**Hand-over after the customer visit: radio-controlled six-wheel Mars rover toy with a phone mast**

The customer sells space toys through museum shops and online. Children from five up drive the rover while their own phone rides on it and films. Cars that only steer don't sell there any more: this one must also slide straight sideways and spin on the spot. It should look like a planetary rover, with six equal wheels, a solar deck and a mast.

- **Volume:** 30,000 a year.
- **Cost:** at most 19 euros ex works, without transmitter and charging lead.
- **Box:** 270 x 180 mm inside, with the mast packed separately.
- **Mass:** 800 g with a 190 g phone on board.
- **Phones:** up to 240 g, 65 to 76 mm wide, 165 mm long and 10 mm thick in the case. Upright or landscape, set without tools, tipping at least 10 degrees up and down from upright. The phone's middle is at least 165 mm above the floor.
- **Driving:** at least 0.5 m/s on a level floor, and up a 10 degree ramp with the heaviest phone.
- **Ground:** carpet, floorboards and dry sand, not water. 15 mm of ground clearance. A 7 mm ridge under any wheel, or under both wheels of an axle, mustn't take a driven wheel off the ground.
- **Handling:** children will carry it by one wheel, phone included.
- **Running time:** 0.4 hours a charge.
- **Already bought:** a 2.4 GHz hand transmitter, and a USB lead that charges a single 3.7 V lithium pack outside the rover through a two-way SM plug.
- **Safety:** EN 71-1 and EN 62115. The pack may be reached only with a tool, and no loose screw may come off. The rover stops when the signal is lost.

---

## What the brief loads

I expect about 720 g of rover; with a 240 g phone I count 1 kg, or 10 N.

- **Ramp:** 10 N x (sin 10° + 0.1 rolling drag) = 2.7 N of thrust.
- **Carried by one wheel:** 10 N at the wheel's middle, 60.5 mm from the rover's centre line. This sizes the suspension.
- **Ridge:** all four corners must follow the ground, because a sideways slide needs every driven wheel.

## Sliding sideways on six wheels

| Choice | Taken | Weighed against it |
|---|---|---|
| Sideways motion | Wheels with rollers at 45° | Steered wheels: a steering drive at each corner |
| Driven wheels | Four, the middle pair idle | Six: two more motors and gear trains, though four give enough thrust |
| Rollers a wheel | Six, 36 in all | Eight: smoother, but 12 more cores, tyres and pins |
| Following the ground | Two sprung pods | Rigid frame: a 7 mm ridge lifts a wheel. Rocker arms: four gear cases instead of two |

The cost aim settles the roller count. Each roller covers 45° of its 60° share, so the wheel drops 32.5 x (1 - cos 7.5°) = 0.3 mm between rollers. I accept that ripple.

Seen from above, the top rollers of the driven wheels form an X. The idlers have slanted rollers too, since a plain wheel would scrub sideways.

Wheels of 65 mm at 89 mm pitch make 243 mm of length. The pod's drums reach 13.5 mm below the axle, which leaves 19 mm of clearance.

## Two motors and eight gears in one pod

Each pod holds two size 130 motors across the rover, one ahead of the axle and one behind, each driving one side. Their flats face each other 5.9 mm apart, and the 3 mm wheel shafts end between them.

Three spur stages give 34/8 x 38/12 x 40/10 = 53.8 to 1.

- **Torque:** 0.7 mN m x 53.8 x 0.73 = 0.0275 N m a wheel, running. Four wheels push with 4 x 0.0275 / 0.0325 = 3.4 N, against 2.7 N needed.
- **Speed:** 13,000 rpm / 53.8 is 241 rpm free. Under 1 N of drag I expect about 0.7 m/s.
- **Output teeth:** at the 0.069 N m peak, 0.069 / 0.010 = 6.9 N. What that does to the roots of the ten-tooth PA6 pinion is still to be worked out.
- **Shaft:** with the rover held level by one wheel, 10 N x 43 mm from the bearing's mouth to the rover's middle gives 162 MPa. Hardened to class 8.8, 23MnB4 yields at 640 MPa, which leaves room for a jerk and for the knurl's notch.

Shafts run in greased half bores in the pod's seam, so the gears are laid in from above. There is no slipping clutch; the controller cuts a motor that draws over 0.6 A for a second.

## Letting the pod swing and roll, and nothing else

A V-link holds the pod at one central eye, and two lower links run beneath it. Together they leave two motions: swing and roll. One wheel on a 7 mm ridge asks for atan(7/121) = 3.3° of roll; 12° is there at mid travel.

Two struts stand on each pod. The axle moves about 2 mm for each millimetre of strut, so 6.2 mm of stroke gives 12 mm at the axle. The springs have 1.17 N/mm and 3.4 N of preload at ride height. Two of them carry 2 x 3.4 x 0.515 = 3.5 N at the axle, about the front's share with a heavy phone. Without a phone the pod rests on its extension stops, 1 mm lower, so the deck stays nearly level and all four springs are alike.

Carried by one wheel, a strut sees about 30 N, as push when upright and as pull when upside down: 605 N mm / (2 x 14.7 mm) from roll, plus 10 / (2 x 0.515) from the load itself. A lower link sees nearly as much when the rover hangs along its length.

Each middle wheel hangs on a bracket that slides 8 mm up and 2 mm down under its own weight, so it takes little load from the driven wheels.

## Holding any phone at 185 mm

The mast ends in a 17 mm ball, 185 mm above the floor. A 165 x 76 mm phone turned and tipped on it reaches 96 mm down at its corner, well above the 65 mm wheels. A slit collet snaps on the ball, and a ribbed nut closes its fingers. The nut touches only the collet, so turning the phone doesn't undo it.

The jaws open from 58 to 85 mm. Their spring, 0.54 N/mm, pulls with 8 N on a 65 mm phone and 14 N on a 76 mm one. The screen faces ahead, so the front camera films the way.

## What 30,000 a year asks of the shapes

At this volume moulds pay for nearly every plastic piece. I shape the pieces to avoid second operations.

| Pieces | Material | Process | Asked of the shape |
|---|---|---|---|
| Tub, lid, battery cover, body, panels, pods, mast, swivel nut, clamp | ABS | Injection moulding | Draft, even walls near 1.8 mm |
| Hubs, plates, roller cores, trim rings, strut sleeves | ABS | Injection moulding | Saddles for roller pins open along the draw: no drilling |
| Roller tyres | TPE | Moulded over the cores | Flanges for the steel to close on |
| V-links, lower links, plungers, pinions, second gears | PA6 | Injection moulding | Gates clear of running faces |
| First and output gears, hexagon drives, middle brackets | Acetal | Injection moulding | Gates sunk below the gears' faces |
| Wheel shafts, stub axles | Steel 23MnB4 | Cold heading, hardened | Knurls for pressed parts |
| Pins | Steel C10C | Cut or headed from wire | Broken ends |
| Strut springs; clamp spring | Stainless 304; spring steel | Coiled | Seats; hook posts |
| Jaw pads | EPDM | Die cut | Flat |
| Receiver board | FR4 | Etched, placed | Lifts out through the lid |

The swivel nut's thread is four short lugs, each with a window behind it, which saves an unscrewing core. Motors, pack, switch, plugs, gear pins, screws and the cover's insert are bought.

## Leads, sand and the pack

Two leads from each motor leave through a gripping slit in the pod's seam, rise through the open V-link and plug into the board. A rim on the lid and a skirt in the body shut the board in against sand.

The pack lies in a bay in the tub's floor, behind a cover with two tongues and one captive M2 screw. The screw runs in a brass insert, because it is undone at every charge.

## Assembly and service

1. Build wheels, pods and struts on the bench.
2. Fit switch and brackets in the tub, screw on the lid, fit the board.
3. Pin links, pods and struts to the chassis; plug in the motors.
4. Screw the body on from below, then the wheels.
5. Fit the pack, then the mast.

A wheel comes off with one screw. Four screws free the body and give access to the board.

## Check against the brief

The model doesn't yet have the changes called for below: it still has the larger wheels, the thicker walls, the short guides and bracket edges for the middle wheels, without the slot, the bearings without seals, the foot screws that aren't captive, and the 500 mAh pack with drives that draw 4.4 W.

| Target | Verdict |
|---|---|
| Box 270 x 180 | Met: 243 x 157 mm |
| 800 g with a 190 g phone | Missed: about 910 g estimated, some 360 g of it wheels. Before release these must shrink in diameter and width, and the walls of hubs, tub, lid and body get thinner, by amounts still to be worked out. With the drop between rollers the radius can give up 19 - 0.3 - 15 = 3.7 mm at most; even with pins, screws and walls shrunk alike, the wheels alone would shed just 360 x (1 - (28.8 / 32.5)³) = 109 g |
| Phone sizes | Met: 58 to 85 mm wide, 11.8 mm behind the lips |
| Height, tipping | Met: 177 mm at the lowest; 22° up, 12° down; upright or landscape by easing the nut by hand |
| Holding 240 g on the ball | To be tested |
| 0.5 m/s | About 0.7 m/s worked out; to be tested |
| 10° ramp | Thrust met, 3.4 against 2.7 N; grip to be tested |
| 15 mm clearance | Met: 19 mm |
| Carpet, floorboards, dry sand | Sand: missed while the bearings are open to it, the last weak spot below. Carpet and boards to be tested |
| 7 mm ridge | Missed on sand as long as grit can jam an idler, the first weak spot below. Travel met: 12 mm at the pods, 8 mm at the idlers; contact to be tested |
| Sideways, spinning | Provided by the wheel layout; straightness to be tested |
| Carried by one wheel | Shaft met, 162 against 640 MPa; struts, links, press fits, middle brackets, screws, snap joints and the jaws' grip on the phone to be tested |
| 0.4 h | 1.85 Wh / 4.4 W = 0.42 h with a new cell, but ageing will eat that 5%: the pack needs more capacity or the drives a lower draw; to be tested |
| Stop on lost signal, standards | To be tested |
| Pack behind a tool, no loose screw | Tool: met. The cover's screw is captive; its hold is to be tested. The mast's two foot screws, which the buyer drives, aren't captive yet and must become so |
| 19 euros | Not costed: piece prices, mould shares and labour have yet to be added up. Served by six rollers, four motors, one type of strut spring and moulded saddles and threads |

Weak spots, of which I accept only the second and third:

- The middle wheel hangs 35 mm outside a guide 38 mm long. It jams once friction passes about 38 / (2 x 35) = 0.54, which grit may cause. A jammed idler would lift driven wheels on a ridge, so before release the guide and the bracket's edges that run in it must both reach further down, by as much as trials with sand ask, with a slot for the axle's head, which rises to within 2 mm of the tub; that costs a deeper tub mould.
- The preload makes slow bumps lift the body: 2° of pitch on a 7 mm ridge.
- A rolling pod also steers, by a third to a half as much.
- No bearing has a seal, so sand can reach shafts and roller pins. This stays open: the axle tubes and rollers must get seals or wipers, proved by wear trials in sand.

design.py (build123d, millimetres) builds the pieces and their assembly, and ends with product, the parts list, where each made piece names the folder of its shop programs. Its other words: bodies: what moves as one, the first standing still; joins: how the copies of a body hold; joints: a tree, each at 0 in the pose drawn; stops: copies that meet at the end of a range; loops: pins that close a linkage; couples: gears, screws, belts and cables; rolls: how it runs on the floor; springs: their two ends; cables: drawn only; order: each copy with the way it comes from, and how far; show: about six seconds of the product at work; along: threaded on before the wire is fixed; yearly: how many are made in a year; spec: the ratings, loads, sizes and flows of such a product; drives: what moves each axis; tools: tool points with their payload. Part 1 of 3:

FILE: design.py
"""Radio-controlled six-wheel Mars rover with mecanum wheels and a phone mast. The mast end (-x) is the front."""
import functools
import math

from build123d import *

# The set's hand transmitter and its USB lead, which charges the pack outside the rover, are units of their own and are left out

DRAFT = 0.7  # degrees, on deep moulded faces
WALL = 1.8
PLAY = 0.3  # end float of moulded pieces
GATE_ROOM = 0.6  # for the vestige of a gate

# Self-tapping screws: diameter, length
SMALL_SCREW, SHORT_SCREW, CASE_SCREW, LARGE_SCREW = (2, 5), (2.2, 6), (2.2, 8), (2.6, 8)
PILOT, CLEAR = 0.8, 1.1  # pilot and clearance holes, in screw diameters
BOSS_D, HEAD_ROOM = 4.4, 4.6

# Running gear
WHEEL_R = 32.5
AXLE_X = 89  # middle axle to each end axle
WHEEL_Y = 60.5  # middle plane of a wheel
ROLLERS, ROLLER_ANGLE = 6, 45
ROLLER_PITCH = 24.5  # axle to the middle of a roller
ROLLER_END, TYRE_END = 18, 16  # half lengths
CORE_D, FLANGE_D = 8, 10.2
ROLLER_PIN_L = 41
LUG_END, LUG_D = 22.5, 7.2
LUG_PLAN = [(16.2, 11.6), (27.3, 11.6), (27.3, 17, 2.8), (16.6, 17)]
RIM_Z, HUB_FACE = 14.5, 17  # inner and outer face of a hub's rim
RIM_TOOTH = [(26.6, -11.2), (25.2, 0), (19.2, 9), (19.2, 12.5), (25.4, 12.5), (25.4, 15)]
CUP_R, CUP_FOOT_R = 15.7, 14.4
DISH_R, DISH_Z = 13.9, 8.6
RING_D, RING_BORE, RING_T, RING_Z = 35.5, 28, 1.6, 16.2
RING_PEG_R, RING_PEG_D, RING_PEG_L = 13.7, 1.8, 2.3
HUB_SCREW_R, HUB_SCREWS, HUB_PEG_R, HUB_PEG_D = 9.3, 3, 10.3, 2.4
HEX_AF, HEX_FOOT, HEX_TOP, WHEEL_SEAT = 7, -8.2, 1.5, 3.5
WHEEL_TURN = {-1: 20, 0: 38, 1: 5}

# Gear train, module 0.5, 53.8 to 1
MODULE, BACKLASH, SHIFT, PINION_ADDENDUM = 0.5, 0.1, 0.4, 0.95
GEAR_PLAY = 0.1  # in each bearing; with all of it taken up, every mesh keeps a contact ratio over 1.1
PINION_Z, FIRST_Z, SECOND_Z, OUTPUT_Z = 8, (34, 12), (38, 10), 40
MOTOR_X = MODULE * (PINION_Z + FIRST_Z[0]) / 2
SECOND_X = MODULE * (FIRST_Z[1] + SECOND_Z[0]) / 2
RATIO = FIRST_Z[0] / PINION_Z * SECOND_Z[0] / FIRST_Z[1] * OUTPUT_Z / SECOND_Z[1]
PINION_Y = (17.5, 21.5)  # pressed on until flush with the motor shaft's end
FIRST_Y = (17.3, 17.9, 20.4, 24.3, 27.8)  # thrust hub, wheel, spacer, pinion; it keeps its end float with the road wheel pushed in
SECOND_Y = (24.8, 27.3, 31.3)  # wheel, pinion
OUTPUT_Y = (28, 31, 33)  # wheel, hub
HUB_GATE, WEB_GATE = (2.1, 2.2), (5, 3.2)  # the pockets that the gear wheels are gated in: from the axis, diameter
SHAFT_D, SHAFT_Y, SHAFT_COLLAR = 3, (8, 52), (4.6, 1)
GEAR_PIN_Y = 22.9
TUBE_END = 43  # outer end of each wheel's bearing
TIGHT, KNURL_TIGHT, FREE = 0.06, 0.015, 0.15  # on the diameter, before knurling: shafts in acetal, pins in ABS or nylon; running or cemented

# Size 130 motor
MOTOR_D, MOTOR_FLATS, MOTOR_L, MOTOR_CAP, MOTOR_TAB = 20.1, 15.1, 25, 5, 3
VOLTS, MOTOR_OHMS = 3.7, 4
MOTOR_SHAFT_D, MOTOR_SHAFT_L, MOTOR_BOSS_D, MOTOR_BOSS_H, MOTOR_TAB_AT = 2, 9, 6.1, 1.6, 6.6

# Pod, about its axle, +x away from the chassis: back, nose, height, back radius, nose radius
DRUM, WAIST, BLOCK = (-16, 26, 13.5, 7, 13), (-17, 17.5, 11.4, 6, 7), (-20, 20.6, 12, 6, 7)
DRUM_Y, BLOCK_Y = (19, 36), 14.4
DRUM_STEP, DRUM_STEP_Y = 0.9, 23  # the lower shoulder at the inner end of each drum
BAND, BAND_Y = (-12, 21.1, 12.5, 3, 7.5), 11.4  # raised across the motor block
POD_FINS = (8.6, 12.4)  # y of the ribs behind the ridge
RIDGE_X, RIDGE_Y, RIDGE_Z = (-9.5, 1), (26, 19.5), 18.5
STUDS, STUD_PITCH = 5, 7
POD_SCREWS = [(x, s * y) for x, y in ((21.5, 31.2), (-23, 9.3)) for s in (-1, 1)]
POD_SEAT = 2.4  # under the screw heads
SADDLE_Y, PARTITION_Y = (12.65, 14.1), (15.8, 16.9)  # the seat of a motor's nose, and the wall between leads and gears
WIRE_D, WIRE_SLIT = 0.9, (14.5, 15.3)
POD_WIRE_WAYS = [((-20.8, -14.7), (12.4, WIRE_SLIT[1]), 3.6), ((-22.8, -20.6), WIRE_SLIT, WIRE_D)]  # xs, ys, height: a chamber, and a slit that grips two leads
COMB_X, COMB_Z = (-5.2, 5.2), 6  # slit ribs that hold the outer motor's leads down, under both shafts

# Suspension pivots: x, y, z on the chassis, and on the pod about its axle
V_PIVOT, LINK_PIVOT, STRUT_TOP = (37, 18.5, 54), (37, 18.5, 46.5), (53, 19, 70)
APEX, LINK_END, STRUT_FOOT = (-21.5, 0, 13), (-21, 23, -5.5), (-21, 23, 6.5)
PIN_D, PIN_L, FORK_W, FORK_GAP, CHEEK_R = 2, 10, 10, 5.4, 3.3
PIVOT_PIN_L, PIVOT_HEAD = 9.2, (3.2, 0.6)  # the head lies flush in the outer cheek
EYE_R, EYE_W, EYE_FLARE = 3.2, 4, 20
LINK_H, LINK_W, LINK_HOLE, LINK_HOLES, V_ARCH = 5.4, 3.4, 2.2, 5, 4
SLEEVE_D, SLEEVE_BORE, SLEEVE_END, ROD_D, ROD_TIP, COLLAR_D = 6.4, 3.85, 21, 3.6, 11.4, 9
TOP_SEAT, FOOT_SEAT = 5.2, 6.4  # spring seats, from the eyes
ROD_PIN = ROD_TIP + 3  # a stop pin across the plunger runs in the sleeve's windows, inside the spring
STRUT_DROOP, STRUT_BUMP = 0.6, 6.2  # stroke out and in: the rover rides on its preload, level with or without a phone
STRUT_SPRING_D, STRUT_WIRE, STRUT_COILS, STRUT_SPRING_FREE = 8.4, 0.8, 7, 26  # 1.17 N/mm and 3.4 N: with a 240 g phone the body leans 1 degree more than a 10 degree slope
STRUT_PIN_L, STRUT_PIN_HEAD, STRUT_GAP = 11, (4, 1.3), 5

# Chassis; heights from the joint between tub, lid and body
RIM = 76.5
TUB_X, TUB_END_X, TUB_Y, TUB_H = 28.5, 31.5, 24.5, 31.5
LID_SCREWS = [(x * 27.4, y * 20.2) for x in (-1, 1) for y in (-1, 1)]
BODY_SCREWS, TOWER_H = [(x * 37, y * 9.5) for x in (-1, 1) for y in (-1, 1)], 11
SHOULDER_X, SHOULDER_Y, SHOULDER_H = 42, 23, 14
NOSE_X, NOSE_Y, NOSE_H = 57, 13, 10
GUIDE_X, GUIDE_Y, GUIDE_H = 9.6, 33, 19.5
BRACKET_Y, BRACKET_W, BRACKET_T, BRACKET_H, FLOAT = 25, 12.2, 7.5, 31.5, 8
DROP = 2  # the idlers keep to the floor with all struts extended
STEM_GUIDE_H, STOP_PIN_D, STOP_PIN_L = 7, 1.5, 6  # the collar on the lid that guides a stem, and the pin that hangs on it
WING_W, WING_T, WING_FOOT, STEM_W, STEM_T = 15.6, 1.3, 8, 3, 5
BAY_X, BAY_Y, BAY_H, COVER_T = 29.4, (-22.5, 7.5), 16.6, 1.6
COVER_SCREW, COVER_SEAT, TONGUE_X, TONGUE_W, TONGUE_Z = (0, -19), 2, 16, 8, WALL + FREE
CAPTIVE_D, CAPTIVE_L, CAPTIVE_NECK, CAPTIVE_HOLE = 2, 8, (1.4, 4.8), 1.7  # M2: its thread is run through the cover once, and then can't drop back
INSERT_D, INSERT_L = 3, 4  # heat-set, M2
LEAD_SOCKET, PACK_PLUG, PACK_PLUG_IN, LEAD_AT = (14, 6.6, 5.6), (12, 5, 4), 6, (-4, 3.1)  # JST SM, two ways
CELL_D, CELL_L, CELL_Y = 14.6, 52.5, -8.4  # 14500 cell in its sleeve
SWITCH, SWITCH_EARS, SWITCH_LEVER, SWITCH_TRAVEL, SWITCH_LUG = (10.6, 5.7, 5), (19.5, 0.4), (3, 8), 3, 3.2  # SS12F15
SWITCH_AT, SWITCH_SEAT, SWITCH_SCREWS = (0, 15.8), 6 - TUB_H, [(-7.5, 0), (7.5, 0)]
BOARD, BOARD_Z = (47, 43.6, 1.6), -11
BOARD_SCREWS = [(19.5, -18.8), (-19.5, 18.8)]
XH_PITCH, XH_BODY, XH_BACK, XH_PLUG_TOP, XH_GRIP = 2.5, (7.4, 5.75, 7), 2.35, 9.8, 0.015  # JST XH, two ways
MOTOR_SOCKETS, SWITCH_SOCKET, PACK_SOCKET = (18.5, (-10, -1.3)), (8, 17.5), (-15, 3.6)

# Body; heights from its rim
DECK, BODY_DRAFT = 22, 2
FRONT_X, FRONT_Y, FRONT_BACK = -68, 43.3, -51.5
SIDE_Y, SIDE_END, TAIL_START, TAIL_Y, TAIL_X = 37.2, 9, 37, 26.5, 66
FIN_Y, FIN_TOP, FIN_FOOT, FIN_BROW, FIN_TIP = 13.5, 33, 40, 52, 77.5
RELIEF, RIVET_D = 0.45, 2
PANEL = [(-67.2, 11.5), (20, 24), (8.6, 53.4), (-67.2, 42.8)]  # inner front, inner rear, outer rear, outer front
PANEL_T, PANEL_FRAME, PANEL_BAR, PANEL_ROWS = WALL, 1.2, 0.55, 7
PANEL_FIELDS = [(0, 0.13, 4), (0.13, 0.46, 10), (0.46, 0.83, 11), (0.83, 1, 5)]  # from, to, columns
PANEL_PEGS, PANEL_PEG_D, PANEL_PEG_L = [(-59, 32), (-32, 24), (8, 29)], 2.6, 3

# Mast and clamp
MAST_X, MAST_D, MAST_BORE, MAST_L, MAST_LEAN, MAST_BEND = -52.5, 11.5, 8.2, 85, 2.5, 7.5
NECK_RISE, NECK_L, BALL_AT = 5, 12.5, 23
MAST_SCREWS, MAST_SEAT = (10.5, 65), 1.6
FOOT_X, FOOT_Y, FOOT_Z, FOOT_SCREWS = 11, 10.5, (-2.5, 0.4), [(-7.5, 7.6), (7.5, 7.6)]  # the foot is let into the deck
TAB = (12, 7.6, 11)
BALL_D, BALL_FLAT, BALL_NECK_D = 17, -6.5, 10.4
THREAD_D, THREAD_PITCH, THREAD_X, RUN_OUT = 22, 2, (-6.4, -1), 1  # M22 x 2, moulded
THREAD_PLAY, NUT_LUGS, NUT_LUG_ANGLE = (0.25, 0.15), 4, 44  # axial and radial; the nut's thread is one turn of lugs
FINGERS, FINGER_ANGLE, FINGER_LIP, FINGER_ROOT, FINGER_SLIT = 4, 50, 3, -7, 1.5  # the collet that snaps on the ball
COLLET_CONE = ((1.2, 10.05), (4.4, 8.7))  # x, radius: where the nut closes the fingers
NUT_D, NUT_RIB_D, NUT_RIBS, NUT_X = 26.4, 29.2, 8, (-6.8, 5)
CLAMP_BACK, CLAMP_EDGE, CLAMP_FACE, CLAMP_W, CLAMP_MOUTH = -9.8, 3.2, -19, 26, -23.5
JAW_Y, JAW_T, JAW_TIP, LIP = 37, 4.3, -32.3, (1.5, 2.4)  # a phone of 12 in its case lies behind the lips
JAW_STROKE = 13.5  # each way: phones of 58 to 85
CLAMP_COVER_T, CLAMP_SCREW_SEAT, CLAMP_BOSS_END = 1.5, -17, -16
CLAMP_SCREWS = [(y, s * 5.7) for y in (-9, 30.8) for s in (-1, 1)]
HOOKS, HOOK_POST_D, CLAMP_SPRING_X = (-31, 30.5), 2.4, -14.55
CLAMP_SPRING_D, CLAMP_WIRE, CLAMP_COILS, CLAMP_SPRING_FREE = 5.2, 0.7, 48, 37.5
PAD = (10.6, 22, 1.5)
PHONE, PHONE_RISE, CLAMP_TURN = (7.4, 71.5, 146.7), 4, 5

LOW = (Align.CENTER, Align.CENTER, Align.MIN)
CUT, KEEP = Mode.SUBTRACT, Mode.INTERSECT
BOTH = (-1, 1)
SKETCH_ON = {"x": (Plane.YZ, 1), "y": (Plane.XZ, -1), "z": (Plane.XY, 1)}


def slope(degrees):
    return math.tan(math.radians(degrees))


def on_pod(point):
    """A pivot of the rear pod in the rover's frame."""
    return Vector(point) + Vector(AXLE_X, 0, WHEEL_R)


V_LINK_L = (on_pod(APEX) - Vector(V_PIVOT[0], 0, V_PIVOT[2])).length
LINK_L = (on_pod(LINK_END) - Vector(LINK_PIVOT)).length
STRUT_L = (on_pod(STRUT_FOOT) - Vector(STRUT_TOP)).length
STRUT_SPRING_L = STRUT_L - TOP_SEAT - FOOT_SEAT
CLAMP_SPRING_L = HOOKS[1] - HOOKS[0] - HOOK_POST_D
LUG_START = ROLLER_END + PLAY


# ---------------------------------------------------------------- features

def start_plane(along, start, end):
    """The sketch plane at start on an axis, and the plane there that looks toward end."""
    plane, way = SKETCH_ON[along]
    base = plane.offset(way * start)
    return base, Plane(base.origin, x_dir=base.x_dir, z_dir=base.z_dir * math.copysign(1, way * (end - start)))


def outline(corners, plane=Plane.XY):
    """A closed sketch through corners (u, v) or (u, v, radius)."""
    with BuildSketch(plane) as sketch:
        Polygon(*[c[:2] for c in corners], align=None)
        for u, v, r in (c for c in corners if len(c) > 2 and c[2]):
            fillet(sketch.vertices().sort_by_distance((u, v, 0))[0], r)
    return sketch.sketch


def prism(corners, start, end, along="z", taper=0, mode=Mode.ADD):
    """An outline extruded along an axis; taper narrows it toward its end."""
    base, ahead = start_plane(along, start, end)
    with BuildPart() as feature:
        extrude(outline(corners, base), abs(end - start), dir=ahead.z_dir)
        if taper:
            draft([f for f in feature.faces() if abs(f.normal_at().dot(ahead.z_dir)) < 0.5], ahead, taper)
    add(feature.part, mode=mode)


def pad(us, vs, start, end, along="z", taper=0, r=0, mode=Mode.ADD):
    """A rectangle that spans us and vs, extruded along an axis."""
    prism([(us[0], vs[0], r), (us[1], vs[0], r), (us[1], vs[1], r), (us[0], vs[1], r)], start, end, along, taper, mode)


def post(d, places, start, end, along="z", taper=0, mode=Mode.ADD):
    """Round bosses or holes along an axis, d across at start."""
    base, ahead = start_plane(along, start, end)
    length = abs(end - start)
    with Locations(*[Plane(base.from_local_coords(p), x_dir=ahead.x_dir, z_dir=ahead.z_dir) for p in places]):
        if taper:
            Cone(d / 2, d / 2 - length * slope(taper), length, align=LOW, mode=mode)
        else:
            Cylinder(d / 2, length, align=LOW, mode=mode)


def turned(profile, axis=Axis.Z, mode=Mode.ADD):
    """A revolve of (radius, z) about Z, or of (x, radius) about X."""
    with BuildPart() as feature:
        revolve(outline(profile, Plane.XZ), axis)
    add(feature.part, mode=mode)


def pilots(screw, places, start, depth, along="z"):
    """Holes for self-tapping screws, each with a lead-in, and drafted below its mouth."""
    mouth = start + math.copysign(3.2, depth)
    post(screw[0] * PILOT, places, start, mouth, along, mode=CUT)
    post(screw[0] * PILOT, places, mouth, start + depth, along, 0.55, CUT)
    post(screw[0] * PILOT + 0.6, places, start, start + math.copysign(0.35, depth), along, 45, CUT)


def running_bore(d, start, end, along="z"):
    """A long plain bearing, drafted from its middle to both ends."""
    for mouth in (start, end):
        post(d, ORIGIN, (start + end) / 2, mouth, along, -0.55, CUT)


def either(span):
    """A span and its mirror image."""
    return [tuple(span), (-span[1], -span[0])]


def mirrored(half):
    """A whole outline from its half at positive v."""
    return [*half, *[(c[0], -c[1], *c[2:]) for c in reversed(half)]]


def around(radius, count, first=0):
    return [(radius * math.cos(a), radius * math.sin(a)) for a in (math.radians(first + k * 360 / count) for k in range(count))]


ORIGIN = [(0, 0)]


def fork(profile, y, pull, root):
    """Two cheeks of this side profile round an eye at y, drafted from root along pull."""
    with BuildPart() as cheeks:
        for near, far in either((FORK_GAP / 2, FORK_W / 2)):
            across = (y + near, y + far)
            pad(*(((-60, 60), across) if pull == "z" else (across, (-60, 60))), root, root + math.copysign(18, root or 1), pull, 0.6)
        prism(profile, y - FORK_W, y + FORK_W, "y", mode=KEEP)
    add(cheeks.part)


PIVOT_SEAT = FORK_W / 2 - PIVOT_HEAD[1]


def pivot_holes(places, y, side):
    """Holes through the fork that stands y to this side, each with a lead-in and a seat for the pin's head."""
    seat = y + PIVOT_SEAT
    post(PIN_D - KNURL_TIGHT, places, side * (y - FORK_W / 2 - 0.5), side * seat, "y", mode=CUT)
    post(PIN_D + 0.6, places, side * seat, side * (seat - 0.35), "y", 45, CUT)
    post(PIVOT_HEAD[0] + 0.1, places, side * seat, side * (y + FORK_W / 2 + 0.1), "y", mode=CUT)


def eye(place):
    """A barrel-shaped eye about the z of place, its bore flared both ways so that it rocks on its pin."""
    throat = (PIN_D + 0.2) / 2
    with BuildPart() as ball:
        Sphere(EYE_R)
        Box(3 * EYE_R, 3 * EYE_R, EYE_W, mode=KEEP)
    with BuildPart() as bore:
        turned([(0, -EYE_R), (throat + EYE_R * slope(EYE_FLARE), -EYE_R), (throat, 0), (throat + EYE_R * slope(EYE_FLARE), EYE_R), (0, EYE_R)])
    add(place * ball.part)
    add(place * bore.part, mode=CUT)


def pin_profile(d, length, head=None):
    """Radius and z of a pin that stands on z = 0 with its ends broken; a head (diameter, height) lies under z = 0."""
    r, edge = d / 2, 0.2
    foot = [(0, -head[1]), (head[0] / 2 - 0.7, -head[1]), (head[0] / 2, -head[1] / 2), (head[0] / 2, 0), (r, 0)] if head else [(0, 0), (r - edge, 0), (r, edge)]
    return [*foot, (r, length - edge), (r - edge, length), (0, length)]


# ---------------------------------------------------------------- wheels: z along the axle, outward

def roller_place(hand):
    """The first roller of a wheel, its z toward the outer lug."""
    return Location((ROLLER_PITCH, 0, 0), (-hand * ROLLER_ANGLE, 0, 0))


def tyre_radius(s):
    """The barrel that rolls on the wheel's circle, s from its middle."""
    low, high = 0, 0.7
    for _ in range(30):
        t = (low + high) / 2
        low, high = (t, high) if (ROLLER_PITCH * math.tan(t) + WHEEL_R * math.sin(t)) / math.sqrt(2) < s else (low, t)
    return math.sqrt(math.tan(t) ** 2 / 2 + 1) * (WHEEL_R * math.cos(t) - ROLLER_PITCH)


CORE_HALF = [(CORE_D / 2, TYRE_END - 0.1), (FLANGE_D / 2, TYRE_END), (FLANGE_D / 2, TYRE_END + 0.9), (2.6, ROLLER_END)]


def make_roller_core():
    with BuildPart() as core:
        turned(mirrored([*CORE_HALF, (0, ROLLER_END)]))
        running_bore(PIN_D + FREE, -ROLLER_END, ROLLER_END)
    return core.part


def make_roller_tyre():
    end = tyre_radius(TYRE_END - 0.1)
    with BuildPart() as tyre:
        with BuildSketch(Plane.XZ):
            with BuildLine():
                ThreePointArc((end, 0.1 - TYRE_END), (WHEEL_R - ROLLER_PITCH, 0), (end, TYRE_END - 0.1))
                Polyline((end, TYRE_END - 0.1), CORE_HALF[1], *mirrored(CORE_HALF[:1]), (FLANGE_D / 2, -TYRE_END), (end, 0.1 - TYRE_END))
            make_face()
        revolve(axis=Axis.Z)
    return tyre.part


def make_roller_pin():
    with BuildPart() as pin:
        turned(pin_profile(PIN_D, ROLLER_PIN_L))
    return pin.part


def pin_saddle():
    """Takes a roller pin's end. It is open toward the wheel's middle, so that it is moulded in the line of draw and hub and plate trap the pin"""
    r, end = PIN_D / 2, ROLLER_PIN_L / 2 + 0.03
    roof_start, roof_end, heel = (tuple((roller_place(1) * Pos(0, across, along)).position)[1:] for across, along in ((-r, LUG_START - 1), (-r, end), (r - 0.15, end)))
    with BuildPart() as saddle:
        prism([roof_start, roof_end, heel, (heel[0] + 0.06, 9), (roof_start[0], 9)], ROLLER_PITCH - PIN_D, ROLLER_PITCH + PIN_D, "x")
        pad((ROLLER_PITCH - r - 0.03, ROLLER_PITCH + r + 0.03), (0, 20), 9, HUB_FACE, taper=0.6, mode=KEEP)
        with Locations(roller_place(1)):
            pad((-r - 0.5, r + 0.5), (-r - 0.5, 5), LUG_START - 0.1, LUG_START + 0.5, taper=45)  # lead-in
    return saddle.part


@functools.cache
def lugged_rim():
    """The saw-toothed rim with its six slanted lugs."""
    r, saddle = LUG_D / 2, pin_saddle()
    with BuildPart() as lug:
        with Locations(roller_place(1)):
            prism(mirrored([(-12, r), (r, r, r - 0.2)]), LUG_START, LUG_END, taper=12)
        prism(LUG_PLAN, 0, HUB_FACE - 0.1, mode=KEEP)
    corners = [Vector(p).rotate(Axis.Z, k * 360 / ROLLERS) for k in range(ROLLERS) for p in RIM_TOOTH]
    with BuildPart() as rim:
        prism([(p.X, p.Y) for p in corners], RIM_Z, HUB_FACE)
        with PolarLocations(0, ROLLERS):
            add(lug.part)
            prism([(15.4, 14.2), (26, 14.2), (22.5, 21.5)], HUB_FACE + 0.1, HUB_FACE - 1, taper=40, mode=CUT)  # facet behind each lug
            add(saddle, mode=CUT)
        post(2 * CUP_R - 1, ORIGIN, RIM_Z - 1, HUB_FACE + 1, mode=CUT)
    return rim.part


HUB_PEGS = around(HUB_PEG_R, HUB_SCREWS, 180 / HUB_SCREWS)


@functools.cache
def make_hub_right_hand():
    ring = RING_D / 2 + 0.15
    with BuildPart() as hub:
        turned([(0, 12), (3.9, 12), (4.1, DISH_Z + 0.7), (12.8, DISH_Z), (DISH_R, RING_Z), (ring, RING_Z), (ring, HUB_FACE + 0.7), (ring + 0.8, HUB_FACE + 0.7), (20.6, HUB_FACE), (20.6, RIM_Z),
                (CUP_R, RIM_Z), (CUP_FOOT_R, 0), (12.9, 0), (12.7, DISH_Z - WALL), (5.6, DISH_Z - 1.2), (5.35, HEX_FOOT + 0.2), (0, HEX_FOOT + 0.2)])
        with PolarLocations(0, ROLLERS):
            pad((11.6, 14.5), (-2.1, 2.1), DISH_Z - 0.5, RING_Z, taper=DRAFT, r=0.8)  # rib under each tab of the ring
        with PolarLocations(0, ROLLERS, 180 / ROLLERS):
            prism(mirrored([(3.6, 0.9), (13.2, 1.9)]), DISH_Z - 0.3, DISH_Z + 1.2, taper=10)  # spoke between two tabs
        post(BOSS_D, around(HUB_SCREW_R, HUB_SCREWS), 0, DISH_Z - 1, taper=-DRAFT)
        pilots(CASE_SCREW, around(HUB_SCREW_R, HUB_SCREWS), 0, 6.9)
        post(HUB_PEG_D - 0.03, HUB_PEGS, -1.3, DISH_Z - 1, taper=-DRAFT)  # centre and clock the plate
        post(HUB_PEG_D - 0.03, HUB_PEGS, -1.3, -1.8, taper=35)
        post(5.6, ORIGIN, 12, WHEEL_SEAT, taper=DRAFT, mode=CUT)
        post(LARGE_SCREW[0] * CLEAR, ORIGIN, HEX_TOP, WHEEL_SEAT, mode=CUT)
        prism(around((HEX_AF + 0.2) / math.sqrt(3), 6), HEX_FOOT, HEX_TOP, taper=0.6, mode=CUT)
        add(lugged_rim())
        post(2 * ring, ORIGIN, RING_Z, HUB_FACE + 1, mode=CUT)
        post(RING_PEG_D + FREE, around(RING_PEG_R, ROLLERS), RING_Z, RING_Z - RING_PEG_L - GATE_ROOM, mode=CUT)
    return hub.part


def other_hand(part):
    with BuildPart() as twin:
        mirror(part, Plane.XZ)
    return twin.part


def make_hub_left_hand():
    return other_hand(make_hub_right_hand())


@functools.cache
def make_hub_plate_right_hand():
    with BuildPart() as plate:
        add(lugged_rim())
        turned([(5.6, 0), (CUP_FOOT_R, 0), (CUP_R, RIM_Z), (CUP_R, HUB_FACE), (DISH_R, HUB_FACE), (12.8, WALL), (5.6, WALL)])
        post(CASE_SCREW[0] * CLEAR, around(HUB_SCREW_R, HUB_SCREWS), 0, WALL, mode=CUT)
        post(HUB_PEG_D + FREE, HUB_PEGS, 0, WALL, mode=CUT)
    return plate.part


def make_hub_plate_left_hand():
    return other_hand(make_hub_plate_right_hand())


def make_trim_ring():
    with BuildPart() as ring:
        turned([(RING_BORE / 2, 0), (RING_D / 2, 0), (RING_D / 2, RING_T, 0.5), (RING_BORE / 2, RING_T)])
        with PolarLocations(0, ROLLERS):
            prism([(11.5, -1.8, 0.5), (15, -2.9), (15, 2.9), (11.5, 1.8, 0.5)], 0, RING_T)
        post(RING_PEG_D, around(RING_PEG_R, ROLLERS), 0, -RING_PEG_L)
        chamfer(ring.edges().group_by(Axis.Z)[0], 0.3)
    return ring.part


HEX_START = TUBE_END + PLAY - WHEEL_Y


def make_hex_drive():
    with BuildPart() as drive:
        post(8.6, ORIGIN, HEX_FOOT, HEX_START, taper=DRAFT)
        prism(around(HEX_AF / math.sqrt(3), 6), HEX_FOOT, HEX_TOP, taper=0.6)
        chamfer(drive.edges().group_by(Axis.Z)[-1], 0.4)
        post(SHAFT_D - TIGHT, ORIGIN, HEX_START, SHAFT_Y[1] - WHEEL_Y, mode=CUT)
        post(SHAFT_D + 0.6, ORIGIN, HEX_START, HEX_START + 0.4, taper=45, mode=CUT)
        pilots(LARGE_SCREW, ORIGIN, HEX_TOP, -7.5)
    return drive.part


# ---------------------------------------------------------------- gears and shafts: z outward from the rover's middle

def teeth(count, pinion):
    """Involute teeth of 20 degrees. A pinion has a tooth on the x axis, a wheel a gap and all the backlash."""
    shift, angle = SHIFT if pinion else -SHIFT, math.radians(20)
    pitch = MODULE * count / 2
    base, root, tip = pitch * math.cos(angle), pitch + MODULE * (shift - 1.25), pitch + MODULE * (shift + (PINION_ADDENDUM if pinion else 1))

    def half(r):
        roll = math.acos(min(base / r, 1))
        return (math.pi / 2 + 2 * shift * math.tan(angle) - (0 if pinion else BACKLASH / MODULE)) / count + math.tan(angle) - angle - math.tan(roll) + roll

    def at(k, side, r):
        turn = (k + (0 if pinion else 0.5)) * 2 * math.pi / count + side * half(r)
        return r * math.cos(turn), r * math.sin(turn)

    foot, edges = max(base, root), []
    for k in range(count):
        gap = [at(k, 1, foot), *([at(k, 1, root), at(k + 1, -1, root)] if root < base else []), at(k + 1, -1, foot)]
        edges += [Edge.make_three_point_arc(*(at(k, -1, r) for r in (foot, (foot + tip) / 2, tip))), Edge.make_line(at(k, -1, tip), at(k, 1, tip)),
                  Edge.make_three_point_arc(*(at(k, 1, r) for r in (tip, (foot + tip) / 2, foot))), *map(Edge.make_line, gap, gap[1:])]
    return Face(Wire(edges))


def toothed(count, pinion, start, end):
    extrude(Pos(0, 0, start) * teeth(count, pinion), end - start, dir=(0, 0, 1))


def gate_pocket(face, r, d):
    """Sinks the gate's vestige under the side of a wheel, clear of what passes it."""
    post(d, [(r, 0)], face, face + GATE_ROOM, taper=30, mode=CUT)


def make_pinion():
    with BuildPart() as gear:
        toothed(PINION_Z, True, *PINION_Y)
        post(MOTOR_SHAFT_D - 0.04, ORIGIN, *PINION_Y, mode=CUT)
        post(MOTOR_SHAFT_D + 0.3, ORIGIN, PINION_Y[0], PINION_Y[0] + 0.3, taper=30, mode=CUT)
    return gear.part


def make_first_gear():
    with BuildPart() as gear:
        post(5.2, ORIGIN, FIRST_Y[1], FIRST_Y[0], taper=DRAFT)
        toothed(FIRST_Z[0], False, *FIRST_Y[1:3])
        post(7.7, ORIGIN, *FIRST_Y[2:4], taper=DRAFT)
        toothed(FIRST_Z[1], True, *FIRST_Y[3:])
        gate_pocket(FIRST_Y[0], *HUB_GATE)
        post(SHAFT_D + GEAR_PLAY, ORIGIN, FIRST_Y[0], FIRST_Y[-1], mode=CUT)
        post(SHAFT_D + 0.7, ORIGIN, FIRST_Y[-1], FIRST_Y[-1] - 0.35, taper=45, mode=CUT)
    return gear.part


def make_second_gear():
    with BuildPart() as gear:
        toothed(SECOND_Z[0], False, *SECOND_Y[:2])
        toothed(SECOND_Z[1], True, *SECOND_Y[1:])
        gate_pocket(SECOND_Y[0], *WEB_GATE)
        post(PIN_D + GEAR_PLAY, ORIGIN, SECOND_Y[0], SECOND_Y[-1], mode=CUT)
        post(PIN_D + 0.7, ORIGIN, SECOND_Y[-1], SECOND_Y[-1] - 0.35, taper=45, mode=CUT)
    return gear.part


def make_output_gear():
    with BuildPart() as gear:
        toothed(OUTPUT_Z, False, *OUTPUT_Y[:2])
        post(7, ORIGIN, *OUTPUT_Y[1:], taper=DRAFT)
        gate_pocket(OUTPUT_Y[0], *WEB_GATE)
        post(SHAFT_D - TIGHT, ORIGIN, OUTPUT_Y[0], OUTPUT_Y[-1], mode=CUT)
        post(SHAFT_D + 0.6, ORIGIN, OUTPUT_Y[-1], OUTPUT_Y[-1] - 0.4, taper=45, mode=CUT)
    return gear.part


SHAFT_L = SHAFT_Y[1] - SHAFT_Y[0]
STUB_Y, STUB_HEAD = BRACKET_Y - 0.2, (5.5, 1.3)
STUB_L = SHAFT_Y[1] - STUB_Y


def shaft_profile():
    """The output gear is pressed against the collar, which also takes the wheel's outward thrust."""
    plain, z = pin_profile(SHAFT_D, SHAFT_L), OUTPUT_Y[-1] - SHAFT_Y[0]
    r, top = SHAFT_COLLAR[0] / 2, z + SHAFT_COLLAR[1]
    return [*plain[:3], (SHAFT_D / 2, z), (r, z), (r, top), (SHAFT_D / 2, top), *plain[3:]]


def make_wheel_shaft():
    with BuildPart() as shaft:
        turned(shaft_profile())
    return shaft.part


def make_stub_axle():
    with BuildPart() as axle:
        turned(pin_profile(SHAFT_D, STUB_L, STUB_HEAD))
    return axle.part


# ---------------------------------------------------------------- pods: both halves stand on their seam

def hump(shape, ys, inset=0, edges=(0, 0)):
    """One of the pod's rounded humps between two drafted ends; with inset, the room inside it."""
    back, nose, high, back_r, nose_r = shape
    lean = (high - inset) * slope(DRAFT)
    with BuildPart() as part:
        prism([(back + inset, 0), (nose - inset, 0), (nose - inset - lean, high - inset, nose_r - inset), (back + inset + lean, high - inset, back_r - inset)], ys[0] - 1, ys[1] + 1, "y")
        pad((-40, 40), ys, 0, 20, taper=DRAFT, mode=KEEP)
        for end, r in zip((0, -1), edges):
            if r:
                fillet([e for e in part.faces().sort_by(Axis.Y)[end].edges() if e.center().Z > 0.01], r)
    add(part.part)


def ridge(inset=0):
    foot, top = RIDGE_Y[0] - 1.3 * inset, RIDGE_Y[1] - 0.4 * inset
    with BuildPart() as part:
        prism([(-foot, 8), (foot, 8), (foot, 11.5), (top, RIDGE_Z - inset, 3), (-top, RIDGE_Z - inset, 3), (-foot, 11.5)] if not inset else
              [(-foot - 3, 8), (foot + 3, 8), (top, RIDGE_Z - inset), (-top, RIDGE_Z - inset)], RIDGE_X[0] - 1, RIDGE_X[1] + 1, "x")
        pad((RIDGE_X[0] + inset, RIDGE_X[1] - inset), (-40, 40), 8, 20, taper=3, mode=KEEP)
        if not inset:
            fillet([e for end in (0, -1) for e in part.faces().sort_by(Axis.X)[end].edges() if e.center().Z > 8.1], 1)
    add(part.part)


@functools.cache
def pod_room(top):
    """The room for motors and gears, with the posts that carry them"""
    inner, hand = DRUM_Y[1] - WALL, 1 if top else -1
    with BuildPart() as room:
        hump(BLOCK, (WALL - BLOCK_Y, BLOCK_Y - WALL), WALL)
        hump(WAIST, (-PARTITION_Y[1] + 0.5, PARTITION_Y[1] - 0.5), WALL)
        for ys in either((PARTITION_Y[0] + 0.3, PINION_Y[1] + 0.5)):
            hump((DRUM[0] + 0.3, *WAIST[1:]), ys, WALL)
        for ys in either((DRUM_Y[0] + WALL, inner - 1)):
            hump(DRUM, ys, WALL + DRUM_STEP)
        for ys in either((DRUM_STEP_Y + 1.2, inner)):
            hump(DRUM, ys, WALL)
        if top:
            ridge(WALL)
        flat = MOTOR_X - MOTOR_FLATS / 2 - MOTOR_TAB_AT * slope(DRAFT)  # the drafted ribs close on the edges of a can's flats
        for ys in [*either((SHAFT_Y[0] + 0.5, SADDLE_Y[0] + 0.2)), (-0.7, 0.7)]:  # inner bearings, and the rib between the motors
            pad((-flat, flat), ys, 0, 20, taper=-DRAFT, mode=CUT)
        for ys in either((5, 6.4)):  # ribs at the front motor's flat
            pad((2 * MOTOR_X - flat, 24), ys, 0, 20, taper=-DRAFT, mode=CUT)
        for ys in either(PARTITION_Y):
            pad((-24, 24), ys, 0, 20, taper=-0.6, mode=CUT)
        for side in BOTH:  # a saddle for the nose of each motor
            pad(sorted((side * 2.5, side * 24)), sorted(side * hand * y for y in SADDLE_Y), 0, 20, taper=-0.6, mode=CUT)
        for x in COMB_X * (not top):
            for ys in ((SADDLE_Y[0] + 0.3, WIRE_SLIT[0]), (WIRE_SLIT[1], PARTITION_Y[0] + 0.5)):
                pad((x - 0.5, x + 0.5), ys, COMB_Z, 10.5, mode=CUT)
        for ys in either((21.9, SECOND_Y[0] - 0.2)) + either((SECOND_Y[-1] + 0.2, inner + 1)):  # bearings of the second gear's pin
            pad((SECOND_X - (2.4 if abs(ys[0]) < 30 else 1.7), SECOND_X + (2.2 if abs(ys[0]) < 30 else 8)), ys, 0, 20, taper=-DRAFT, mode=CUT)
        for x, y in POD_SCREWS[:2]:
            half = 3.4 if top else BOSS_D / 2
            pad((x - half, x + 8), sorted((y - math.copysign(half, y), y + math.copysign(5, y))), 0, 20, taper=-DRAFT, r=2, mode=CUT)
    return room.part


def half_bore(d, x, ys):
    """Half of a split bearing, with a lead-in along the seam that also holds its grease."""
    post(d, [(x, 0)], *ys, "y", mode=CUT)
    prism([(x - d / 2 - 0.25, 0), (x + d / 2 + 0.25, 0), (x + d / 2 - 0.15, 0.4), (x - d / 2 + 0.15, 0.4)], *ys, "y", mode=CUT)


def pod_half(top):
    with BuildPart() as half:
        hump(BLOCK, (-BLOCK_Y, BLOCK_Y), edges=(1.5, 1.5))
        hump(WAIST, (-DRUM_Y[0] - 1.5, DRUM_Y[0] + 1.5))
        hump(BAND, (-BAND_Y, BAND_Y), edges=(0.4, 0.4))
        for ys, edges in zip(either((DRUM_Y[0], DRUM_STEP_Y + 1)), ((2.2, 0), (0, 2.2))):
            hump(DRUM, ys, DRUM_STEP, edges)
        for ys, edges in zip(either((DRUM_STEP_Y, DRUM_Y[1])), ((0.6, 3), (3, 0.6))):
            hump(DRUM, ys, edges=edges)
        pad((BLOCK[1] - 1.5, BLOCK[1] + 1.4), (-12.4, 12.4), 0, 6.5, taper=4, r=1)  # flat nose of the motor block, and the panel on it
        pad((BLOCK[1], BLOCK[1] + 1.9), (-10.6, 10.6), 0, 5, taper=4, r=0.6)
        for side in BOTH:  # axle tubes
            post(8.4, ORIGIN, side * (DRUM_Y[1] - 1), side * (TUBE_END - 1.2), "y", 2)
            post(7.9, ORIGIN, side * (TUBE_END - 1.2), side * TUBE_END, "y", 42)
        split(bisect_by=Plane.XY)
        pivot = STRUT_FOOT if top else LINK_END
        x, z = pivot[0], abs(pivot[2])
        for side in BOTH:
            fork([(x - CHEEK_R - 0.1, 0), (DRUM[0] + 4, 0), (DRUM[0] + 4, z + CHEEK_R), (x - CHEEK_R, z + CHEEK_R, CHEEK_R - 0.1)], side * pivot[1], "z", 0)
        for x_screw, y_screw in POD_SCREWS[2:]:  # screw ears
            r = 3.3 if top else BOSS_D / 2
            prism([(x_screw - r, y_screw - r, r - 0.1), (BLOCK[0] + 2, y_screw - r), (BLOCK[0] + 2, y_screw + r), (x_screw - r, y_screw + r, r - 0.1)], 0, 8, taper=DRAFT)
        for ys in either((11, 16.4)):  # outlets of the motor leads
            pad((-22.6, WAIST[0] + 1), ys, 0, 5, taper=DRAFT, r=0.6)
        if top:
            ridge()
            with GridLocations(0, STUD_PITCH, 1, STUDS):
                pad((-6.6, -1.9), (-2.1, 2.1), RIDGE_Z - 0.1, RIDGE_Z + 1.3, taper=20, r=1)
            with GridLocations(0, STUD_PITCH, 1, STUDS):  # gussets before the ridge
                prism([(0, 11), (6.5, 11), (5.5, 12.6), (0, 14.2)], -0.7, 0.7, "y")
            with BuildPart() as fins:
                for y in POD_FINS:
                    for ys in either((y - 0.7, y + 0.7)):
                        pad((-30, 0), ys, 8, RIDGE_Z, taper=1.5)
                prism([(RIDGE_X[0] + 1, 11), (RIDGE_X[0] + 1, 16.4), (-17, 13.6, 3), (-18.8, 8.5), (-16, 8.5)], -20, 20, "y", mode=KEEP)
            fork([(APEX[0] - CHEEK_R - 0.2, 0), (-8.5, 0), (-8.5, 13), (APEX[0] + 1, APEX[2] + CHEEK_R + 0.3, 4), (APEX[0] - CHEEK_R, APEX[2] + CHEEK_R + 0.3, 2.4)], 0, "z", 0)
        add(pod_room(top), mode=CUT)
        for ys in either((SHAFT_Y[0], TUBE_END + 1)):
            half_bore(SHAFT_D + GEAR_PLAY, 0, ys)
        for ys in either((GEAR_PIN_Y - 0.1, GEAR_PIN_Y + PIN_L + 0.1)):
            half_bore(PIN_D + 0.02, SECOND_X, ys)
        for side in BOTH:
            out = side if top else -side
            half_bore(MOTOR_BOSS_D, side * MOTOR_X, (out * (SADDLE_Y[0] - 0.3), out * (SADDLE_Y[1] + 0.3)))
            post(MOTOR_SHAFT_D + 0.8, [(side * MOTOR_X, 0)], out * (PARTITION_Y[0] - 0.3), out * (PARTITION_Y[1] + 0.3), "y", mode=CUT)
        for xs, span, high in POD_WIRE_WAYS:
            for ys in either(span):
                pad(xs, ys, 0, high, taper=DRAFT, mode=CUT)
        for side in BOTH:
            pivot_holes([(x, z)], pivot[1], side)
    return half.part


SPIGOT = (3.6, 0.9)  # round each screw, locates the halves


def make_pod_top():
    with BuildPart() as top:
        add(pod_half(True))
        pivot_holes([(APEX[0], APEX[2])], 0, 1)
        post(HEAD_ROOM - 0.2, POD_SCREWS, POD_SEAT, 14, taper=-DRAFT, mode=CUT)
        post(CASE_SCREW[0] * CLEAR, POD_SCREWS, 0, POD_SEAT, mode=CUT)
        post(SPIGOT[0] + 0.1, POD_SCREWS, 0, SPIGOT[1] + 0.1, mode=CUT)
    return top.part


def make_pod_bottom():
    with BuildPart() as bottom:
        add(pod_half(False))
        post(SPIGOT[0], POD_SCREWS, 0, -SPIGOT[1], taper=5)
        pilots(CASE_SCREW, POD_SCREWS, -SPIGOT[1], 7.3)
    return bottom.part


# ---------------------------------------------------------------- suspension

def v_arch(x):
    """Height of the V-link's middle line over its chord."""
    r = V_LINK_L ** 2 / 8 / V_ARCH + V_ARCH / 2
    return math.sqrt(r ** 2 - (x - V_LINK_L / 2) ** 2) - r + V_ARCH


V_HOLES = [(x, v_arch(x)) for x in (7.5, 12, 16.5, 21)]


def make_v_link():
    y, w, length = V_PIVOT[1], LINK_W / 2, V_LINK_L
    with BuildPart() as link:
        with BuildSketch(Plane.XZ):
            SlotArc(Edge.make_three_point_arc((0, 0), (length / 2, V_ARCH), (length, 0)), LINK_H - 0.4)
        extrude(amount=y + 5, both=True)
        prism([(length - 1, w), (length - 5, w, 3), (5.6, y + w, 3), (0, y + w), (0, y - w), (4.1, y - w), (length - 8.6, 0),
               (4.1, w - y), (0, w - y), (0, -y - w), (5.6, -y - w, 3), (length - 5, -w, 3), (length - 1, -w)], -10, 10, mode=KEEP)
        for side in BOTH:
            with Locations(Location((0, side * y, 0), (90, 0, 0))):
                turned(mirrored([(0, FORK_GAP / 2 - 0.2), (EYE_R - 0.5, FORK_GAP / 2 - 0.2), (EYE_R, FORK_GAP / 2 - 0.7)]))
        post(PIN_D + FREE, ORIGIN, -y - 5, y + 5, "y", mode=CUT)
        post(LINK_HOLE, V_HOLES, -y - 5, y + 5, "y", mode=CUT)
        eye(Location((length, 0, 0), (90, 0, 0)))
    return link.part


def make_lower_link():
    h = LINK_H / 2
    with BuildPart() as link:
        prism(mirrored([(1, 1.9), (4, 1.9), (6.5, h), (LINK_L - 6.5, h), (LINK_L - 4, 1.9), (LINK_L - 1, 1.9)]), -LINK_W / 2, LINK_W / 2)
        chamfer(link.edges().filter_by(Axis.Z, reverse=True).filter_by(Axis.Y, reverse=True), 0.4)
        post(LINK_HOLE, [(LINK_L / 2 + 4.6 * (k - LINK_HOLES // 2), 0) for k in range(LINK_HOLES)], -2, 2, mode=CUT)
        for x in (0, LINK_L):
            eye(Location((x, 0, 0)))
    return link.part


SLEEVE_FLOOR = ROD_TIP - STRUT_BUMP - 0.3
SLEEVE_WINDOW = (ROD_PIN - STOP_PIN_D / 2 - STRUT_BUMP - PLAY, ROD_PIN + STOP_PIN_D / 2 + STRUT_DROOP)


def make_strut_sleeve():
    r, bore, slot = SLEEVE_D / 2, SLEEVE_BORE / 2, (STOP_PIN_D + PLAY) / 2
    with BuildPart() as sleeve:
        turned([(0, 1), (1.8, 1), (1.8, 3.4), (COLLAR_D / 2, 3.9), (COLLAR_D / 2, TOP_SEAT - 0.05), (r, TOP_SEAT), (r, SLEEVE_END - 0.3), (r - 0.3, SLEEVE_END), (bore + 0.45, SLEEVE_END),
                (bore + 0.15, SLEEVE_END - 0.5), (bore, SLEEVE_FLOOR), (0, SLEEVE_FLOOR)])
        eye(Rot(90, 0, 0))
        pad((-slot, slot), SLEEVE_WINDOW, -r, r, "y", r=STOP_PIN_D / 2, mode=CUT)  # windows for the stop pin
    return sleeve.part


def make_strut_plunger():
    r, seat, stop = ROD_D / 2, STRUT_L - FOOT_SEAT, SLEEVE_END + STRUT_BUMP
    with BuildPart() as plunger:
        turned([(0, ROD_TIP), (r - 0.4, ROD_TIP), (r, ROD_TIP + 0.4), (r, stop - 0.03), (SLEEVE_D / 2, stop + 0.03), (SLEEVE_D / 2, seat), (COLLAR_D / 2, seat + 0.05), (COLLAR_D / 2, seat + 1.2),
                (1.7, seat + 1.6), (1.7, STRUT_L - 1), (0, STRUT_L - 1)])
        eye(Location((0, 0, STRUT_L), (90, 0, 0)))
        post(STOP_PIN_D - KNURL_TIGHT, [(0, ROD_PIN)], -ROD_D, ROD_D, "y", mode=CUT)
    return plunger.part


def coil(d, wire, length):
    with BuildPart() as spring:
        post(d, ORIGIN, 0, length)
        post(d - 2 * wire, ORIGIN, 0, length, mode=CUT)
    return spring.part


def make_strut_spring():
    return coil(STRUT_SPRING_D, STRUT_WIRE, STRUT_SPRING_L)


def make_pivot_pin():
    with BuildPart() as pin:
        turned(pin_profile(PIN_D, PIVOT_PIN_L, PIVOT_HEAD))
    return pin.part


def make_stop_pin():
    with BuildPart() as pin:
        turned(pin_profile(STOP_PIN_D, STOP_PIN_L))
    return pin.part


def make_strut_pin():
    with BuildPart() as pin:
        turned(pin_profile(PIN_D, STRUT_PIN_L, STRUT_PIN_HEAD))
    return pin.part


STEM_PIN = (STEM_T / 2, RIM + STEM_GUIDE_H + DROP + STOP_PIN_D / 2 - WHEEL_R)  # y, z of the pin that hangs a bracket on the lid

def make_middle_bracket():
    """About its axle, y outward from its back."""
    w = BRACKET_W / 2
    with BuildPart() as bracket:
        prism([(-4.3, -4.5, 4), (4.3, -4.5, 4), (w, 13), (w, BRACKET_H, 1), (-w, BRACKET_H, 1), (-w, 13)], 0, BRACKET_T, "y", DRAFT)
        pad((-WING_W / 2, WING_W / 2), (WING_FOOT, BRACKET_H - 1), 0, WING_T, "y")
        pad((-STEM_W / 2, STEM_W / 2), (BRACKET_H - 1, STEM_PIN[1] + 2.2), 0, STEM_T, "y", DRAFT)
        post(STOP_PIN_D - KNURL_TIGHT, [STEM_PIN], -STEM_W, STEM_W, "x", mode=CUT)
        post(8.4, ORIGIN, BRACKET_T, TUBE_END - BRACKET_Y, "y", 3)
        for xs in either((STEM_W / 2 + 0.1, w - 1.5)):  # pockets between three ribs
            for zs in ((BRACKET_H - 5, BRACKET_H + 0.5), (BRACKET_H - 14, BRACKET_H - 6.6)):
                pad(xs, zs, BRACKET_T, 1.6, "y", DRAFT, mode=CUT)
        pad((-3.3, 3.3), (4.8, BRACKET_H - 15.6), BRACKET_T, 1.6, "y", DRAFT, 1, CUT)
        running_bore(SHAFT_D + FREE, 0, TUBE_END - BRACKET_Y, "y")
    return bracket.part


# ---------------------------------------------------------------- chassis: z = 0 at the rim of the tub

BAY_TOP = BAY_H - TUB_H
TUB_FLOOR = WALL - TUB_H
INSERT_Z = COVER_SEAT + CAPTIVE_NECK[1] - TUB_H


@functools.cache
def tub_room():
    """The room above the floor and the battery bay"""
    x, y = TUB_END_X - WALL, TUB_Y - WALL
    with BuildPart() as room:
        pad((-x, x), (-y, y), 0, TUB_FLOOR, taper=DRAFT, r=1)
        pad((-40, 40), (-30, BAY_Y[1] + 1.4), BAY_TOP + 1.6, -TUB_H, taper=-DRAFT, mode=CUT)
    return room.part


@functools.cache
def battery_bay():
    with BuildPart() as bay:
        pad((-BAY_X, BAY_X), BAY_Y, -TUB_H, BAY_TOP, taper=DRAFT, r=1)
        for xs in either((TONGUE_X - TONGUE_W / 2 - PLAY, TONGUE_X + TONGUE_W / 2 + PLAY)):  # ways for the cover's tongues
            pad(xs, (BAY_Y[1] - 1, BAY_Y[1] + 1.75), -TUB_H, TUB_FLOOR + 2.6, taper=DRAFT)
    return bay.part


def guide_way(side):
    """The T-shaped way of a middle bracket."""
    with BuildPart() as way:
        pad((-WING_W / 2 - 0.5, WING_W / 2 + 0.5), (TUB_Y, BRACKET_Y + WING_T + 0.5), 0, -TUB_H, taper=0.6)
        pad((-BRACKET_W / 2 - 0.5, BRACKET_W / 2 + 0.5), (TUB_Y, GUIDE_Y + 2), 0, -TUB_H, taper=0.6)
    return Rot(0, 0, 90 - 90 * side) * way.part


TUB_PIVOTS = [(end * x, z - RIM) for end in BOTH for x, _, z in (V_PIVOT, LINK_PIVOT)]


def make_chassis_tub():
    x, high, low = V_PIVOT[0], V_PIVOT[2] - RIM, LINK_PIVOT[2] - RIM
    root, r = TUB_END_X - 1, CHEEK_R
    lobes = [(root, high + r + 0.2), (x + r, high + r, r - 0.1), (x + r, high - r, r - 0.1), (x - 2, high - r - 0.1), (x - 2, low + r + 0.1), (x + r, low + r, r - 0.1), (x + r, low - r, r - 0.1), (root, low - r - 0.2)]
    with BuildPart() as tub:
        pad((-TUB_X, TUB_X), (-TUB_Y, TUB_Y), 0, -TUB_H, taper=DRAFT)
        pad((-TUB_END_X, TUB_END_X), (0.6 - TUB_Y, TUB_Y - 0.6), 0, -TUB_H, taper=0.6)
        with PolarLocations(0, 2):
            pad((-GUIDE_X, GUIDE_X), (TUB_Y - 1.5, GUIDE_Y), 0, -GUIDE_H, taper=DRAFT)
            pad((0.1 - GUIDE_X, GUIDE_X - 0.1), (TUB_Y - 1.5, BRACKET_Y + WING_T + 2.2), 0, -TUB_H, taper=DRAFT)
            for side in BOTH:
                fork(lobes, side * V_PIVOT[1], "x", root)
        for room in (tub_room(), battery_bay(), guide_way(-1), guide_way(1)):
            add(room, mode=CUT)
        for side in BOTH:
            pivot_holes(TUB_PIVOTS, V_PIVOT[1], side)
        for sx, sy in LID_SCREWS:
            pad(sorted((sx - math.copysign(2.1, sx), math.copysign(TUB_END_X - 1, sx))), sorted((sy - math.copysign(2.1, sy), math.copysign(TUB_Y - 1.4, sy))), 0, BAY_TOP + 1 if sy < 0 else TUB_FLOOR - 0.5, taper=-0.6, r=1)
        pilots(CASE_SCREW, LID_SCREWS, 0, -12)
        for bx, by in BOARD_SCREWS:  # a screw post and a rest at each end of the board
            for py, d in ((by, BOSS_D), (-by, 2.6)):
                post(d, [(bx, py)], BOARD_Z, BAY_TOP + 1 if py < 0 else TUB_FLOOR - 0.5, taper=-0.6)
        post(BOSS_D + 0.2, BOARD_SCREWS[:1], BAY_TOP + 0.5, BAY_TOP - 3, taper=DRAFT)
        pilots(SHORT_SCREW, BOARD_SCREWS, BOARD_Z, -5.4)
        seat = COVER_SEAT + COVER_T - TUB_H
        pad((COVER_SCREW[0] - INSERT_D, COVER_SCREW[0] + INSERT_D), (BAY_Y[0] - 1, COVER_SCREW[1] + INSERT_D), seat, BAY_TOP + 0.5, taper=-DRAFT, r=2)
        post(INSERT_D + 0.6, [COVER_SCREW], seat, INSERT_Z, taper=DRAFT, mode=CUT)  # room for the thread of the undone screw
        post(INSERT_D, [COVER_SCREW], INSERT_Z, INSERT_Z + INSERT_L, mode=CUT)
        post(INSERT_D - 0.4, [COVER_SCREW], INSERT_Z + INSERT_L, BAY_TOP, taper=DRAFT, mode=CUT)
        for xs in either((CELL_L / 2 + PLAY, BAY_X + 0.5)):  # ribs that hold the cell and stop the cover
            pad(xs, (CELL_Y - 4.6, CELL_Y - 3.4), COVER_T - TUB_H, BAY_TOP + 0.5, taper=-DRAFT)
        for xs in either((23, 24.2)):
            for ys in ((BAY_Y[0] - 0.5, CELL_Y - CELL_D / 2 - PLAY), (CELL_Y + CELL_D / 2 + PLAY, BAY_Y[1] + 0.5)):
                pad(xs, ys, COVER_T - TUB_H, BAY_TOP + 0.5, taper=-DRAFT)
        with Locations(PACK_SOCKET):
            pad((-4.6, 4.6), (-3.2, 3.65), BAY_TOP, BAY_TOP + 2, mode=CUT)
        with Locations(SWITCH_AT):
            length, width = (SWITCH_LEVER[0] + SWITCH_TRAVEL) / 2 + 0.4, SWITCH_LEVER[0] / 2 + 0.4
            pad((-length - 1.2, length + 1.2), (-width - 1.2, width + 1.2), SWITCH_SEAT, TUB_FLOOR - 0.5, taper=-DRAFT)  # collar round the lever
            pad((-length, length), (-width, width), -TUB_H, SWITCH_SEAT, taper=-DRAFT, mode=CUT)
            post(BOSS_D, SWITCH_SCREWS, SWITCH_SEAT, TUB_FLOOR - 0.5, taper=-DRAFT)
            pilots(SMALL_SCREW, SWITCH_SCREWS, SWITCH_SEAT, -5.2)
    return tub.part


@functools.cache
def lid_pockets():
    with BuildPart() as pockets:
        with PolarLocations(0, 2):
            x, y = SHOULDER_X - 1.6, SHOULDER_Y - 1.6
            prism(mirrored([(TUB_END_X + 1.8, y), (x, y, 3.4)]), WALL, 1.6 - SHOULDER_H, taper=DRAFT)
            pad((x - 2, NOSE_X - 1.6), (1.6 - NOSE_Y, NOSE_Y - 1.6), WALL, 1.6 - NOSE_H, taper=DRAFT, r=1)
    return pockets.part


STRUT_FACE = STRUT_TOP[1] - STRUT_GAP / 2
CAP_Z = WHEEL_R + BRACKET_H + FLOAT - RIM
WINDOW = (BOARD[0] / 2 + 0.5, BOARD[1] / 2 + 0.5)  # the board lifts out through it
LID_RIB, LID_RIB_H = [(22.4, 30.2), (21.5, 31.2), (21.5, 36.5), (22.9, 36.5), (22.9, 31.9), (24.3, 30.4)], 8  # y, x: ties the shoulders beside the window
WIRE_HOLE = ((33.7, 40), (-4.3, 4.3))  # xs, ys: lets a plug of 7.3 x 5.7 pass beside the first one's leads
RIM_T, WIRE_NOTCH = 1.1, (4.2, 1.2)  # the rim round the window, on which the body's skirt shuts the board in; four leads pass at each end


def stem_way(mode=Mode.ADD):
    pad((-STEM_W / 2 - 0.2, STEM_W / 2 + 0.2), (BRACKET_Y - 0.2, BRACKET_Y + STEM_T + 0.2), STEM_GUIDE_H, 0, taper=-1, mode=mode)
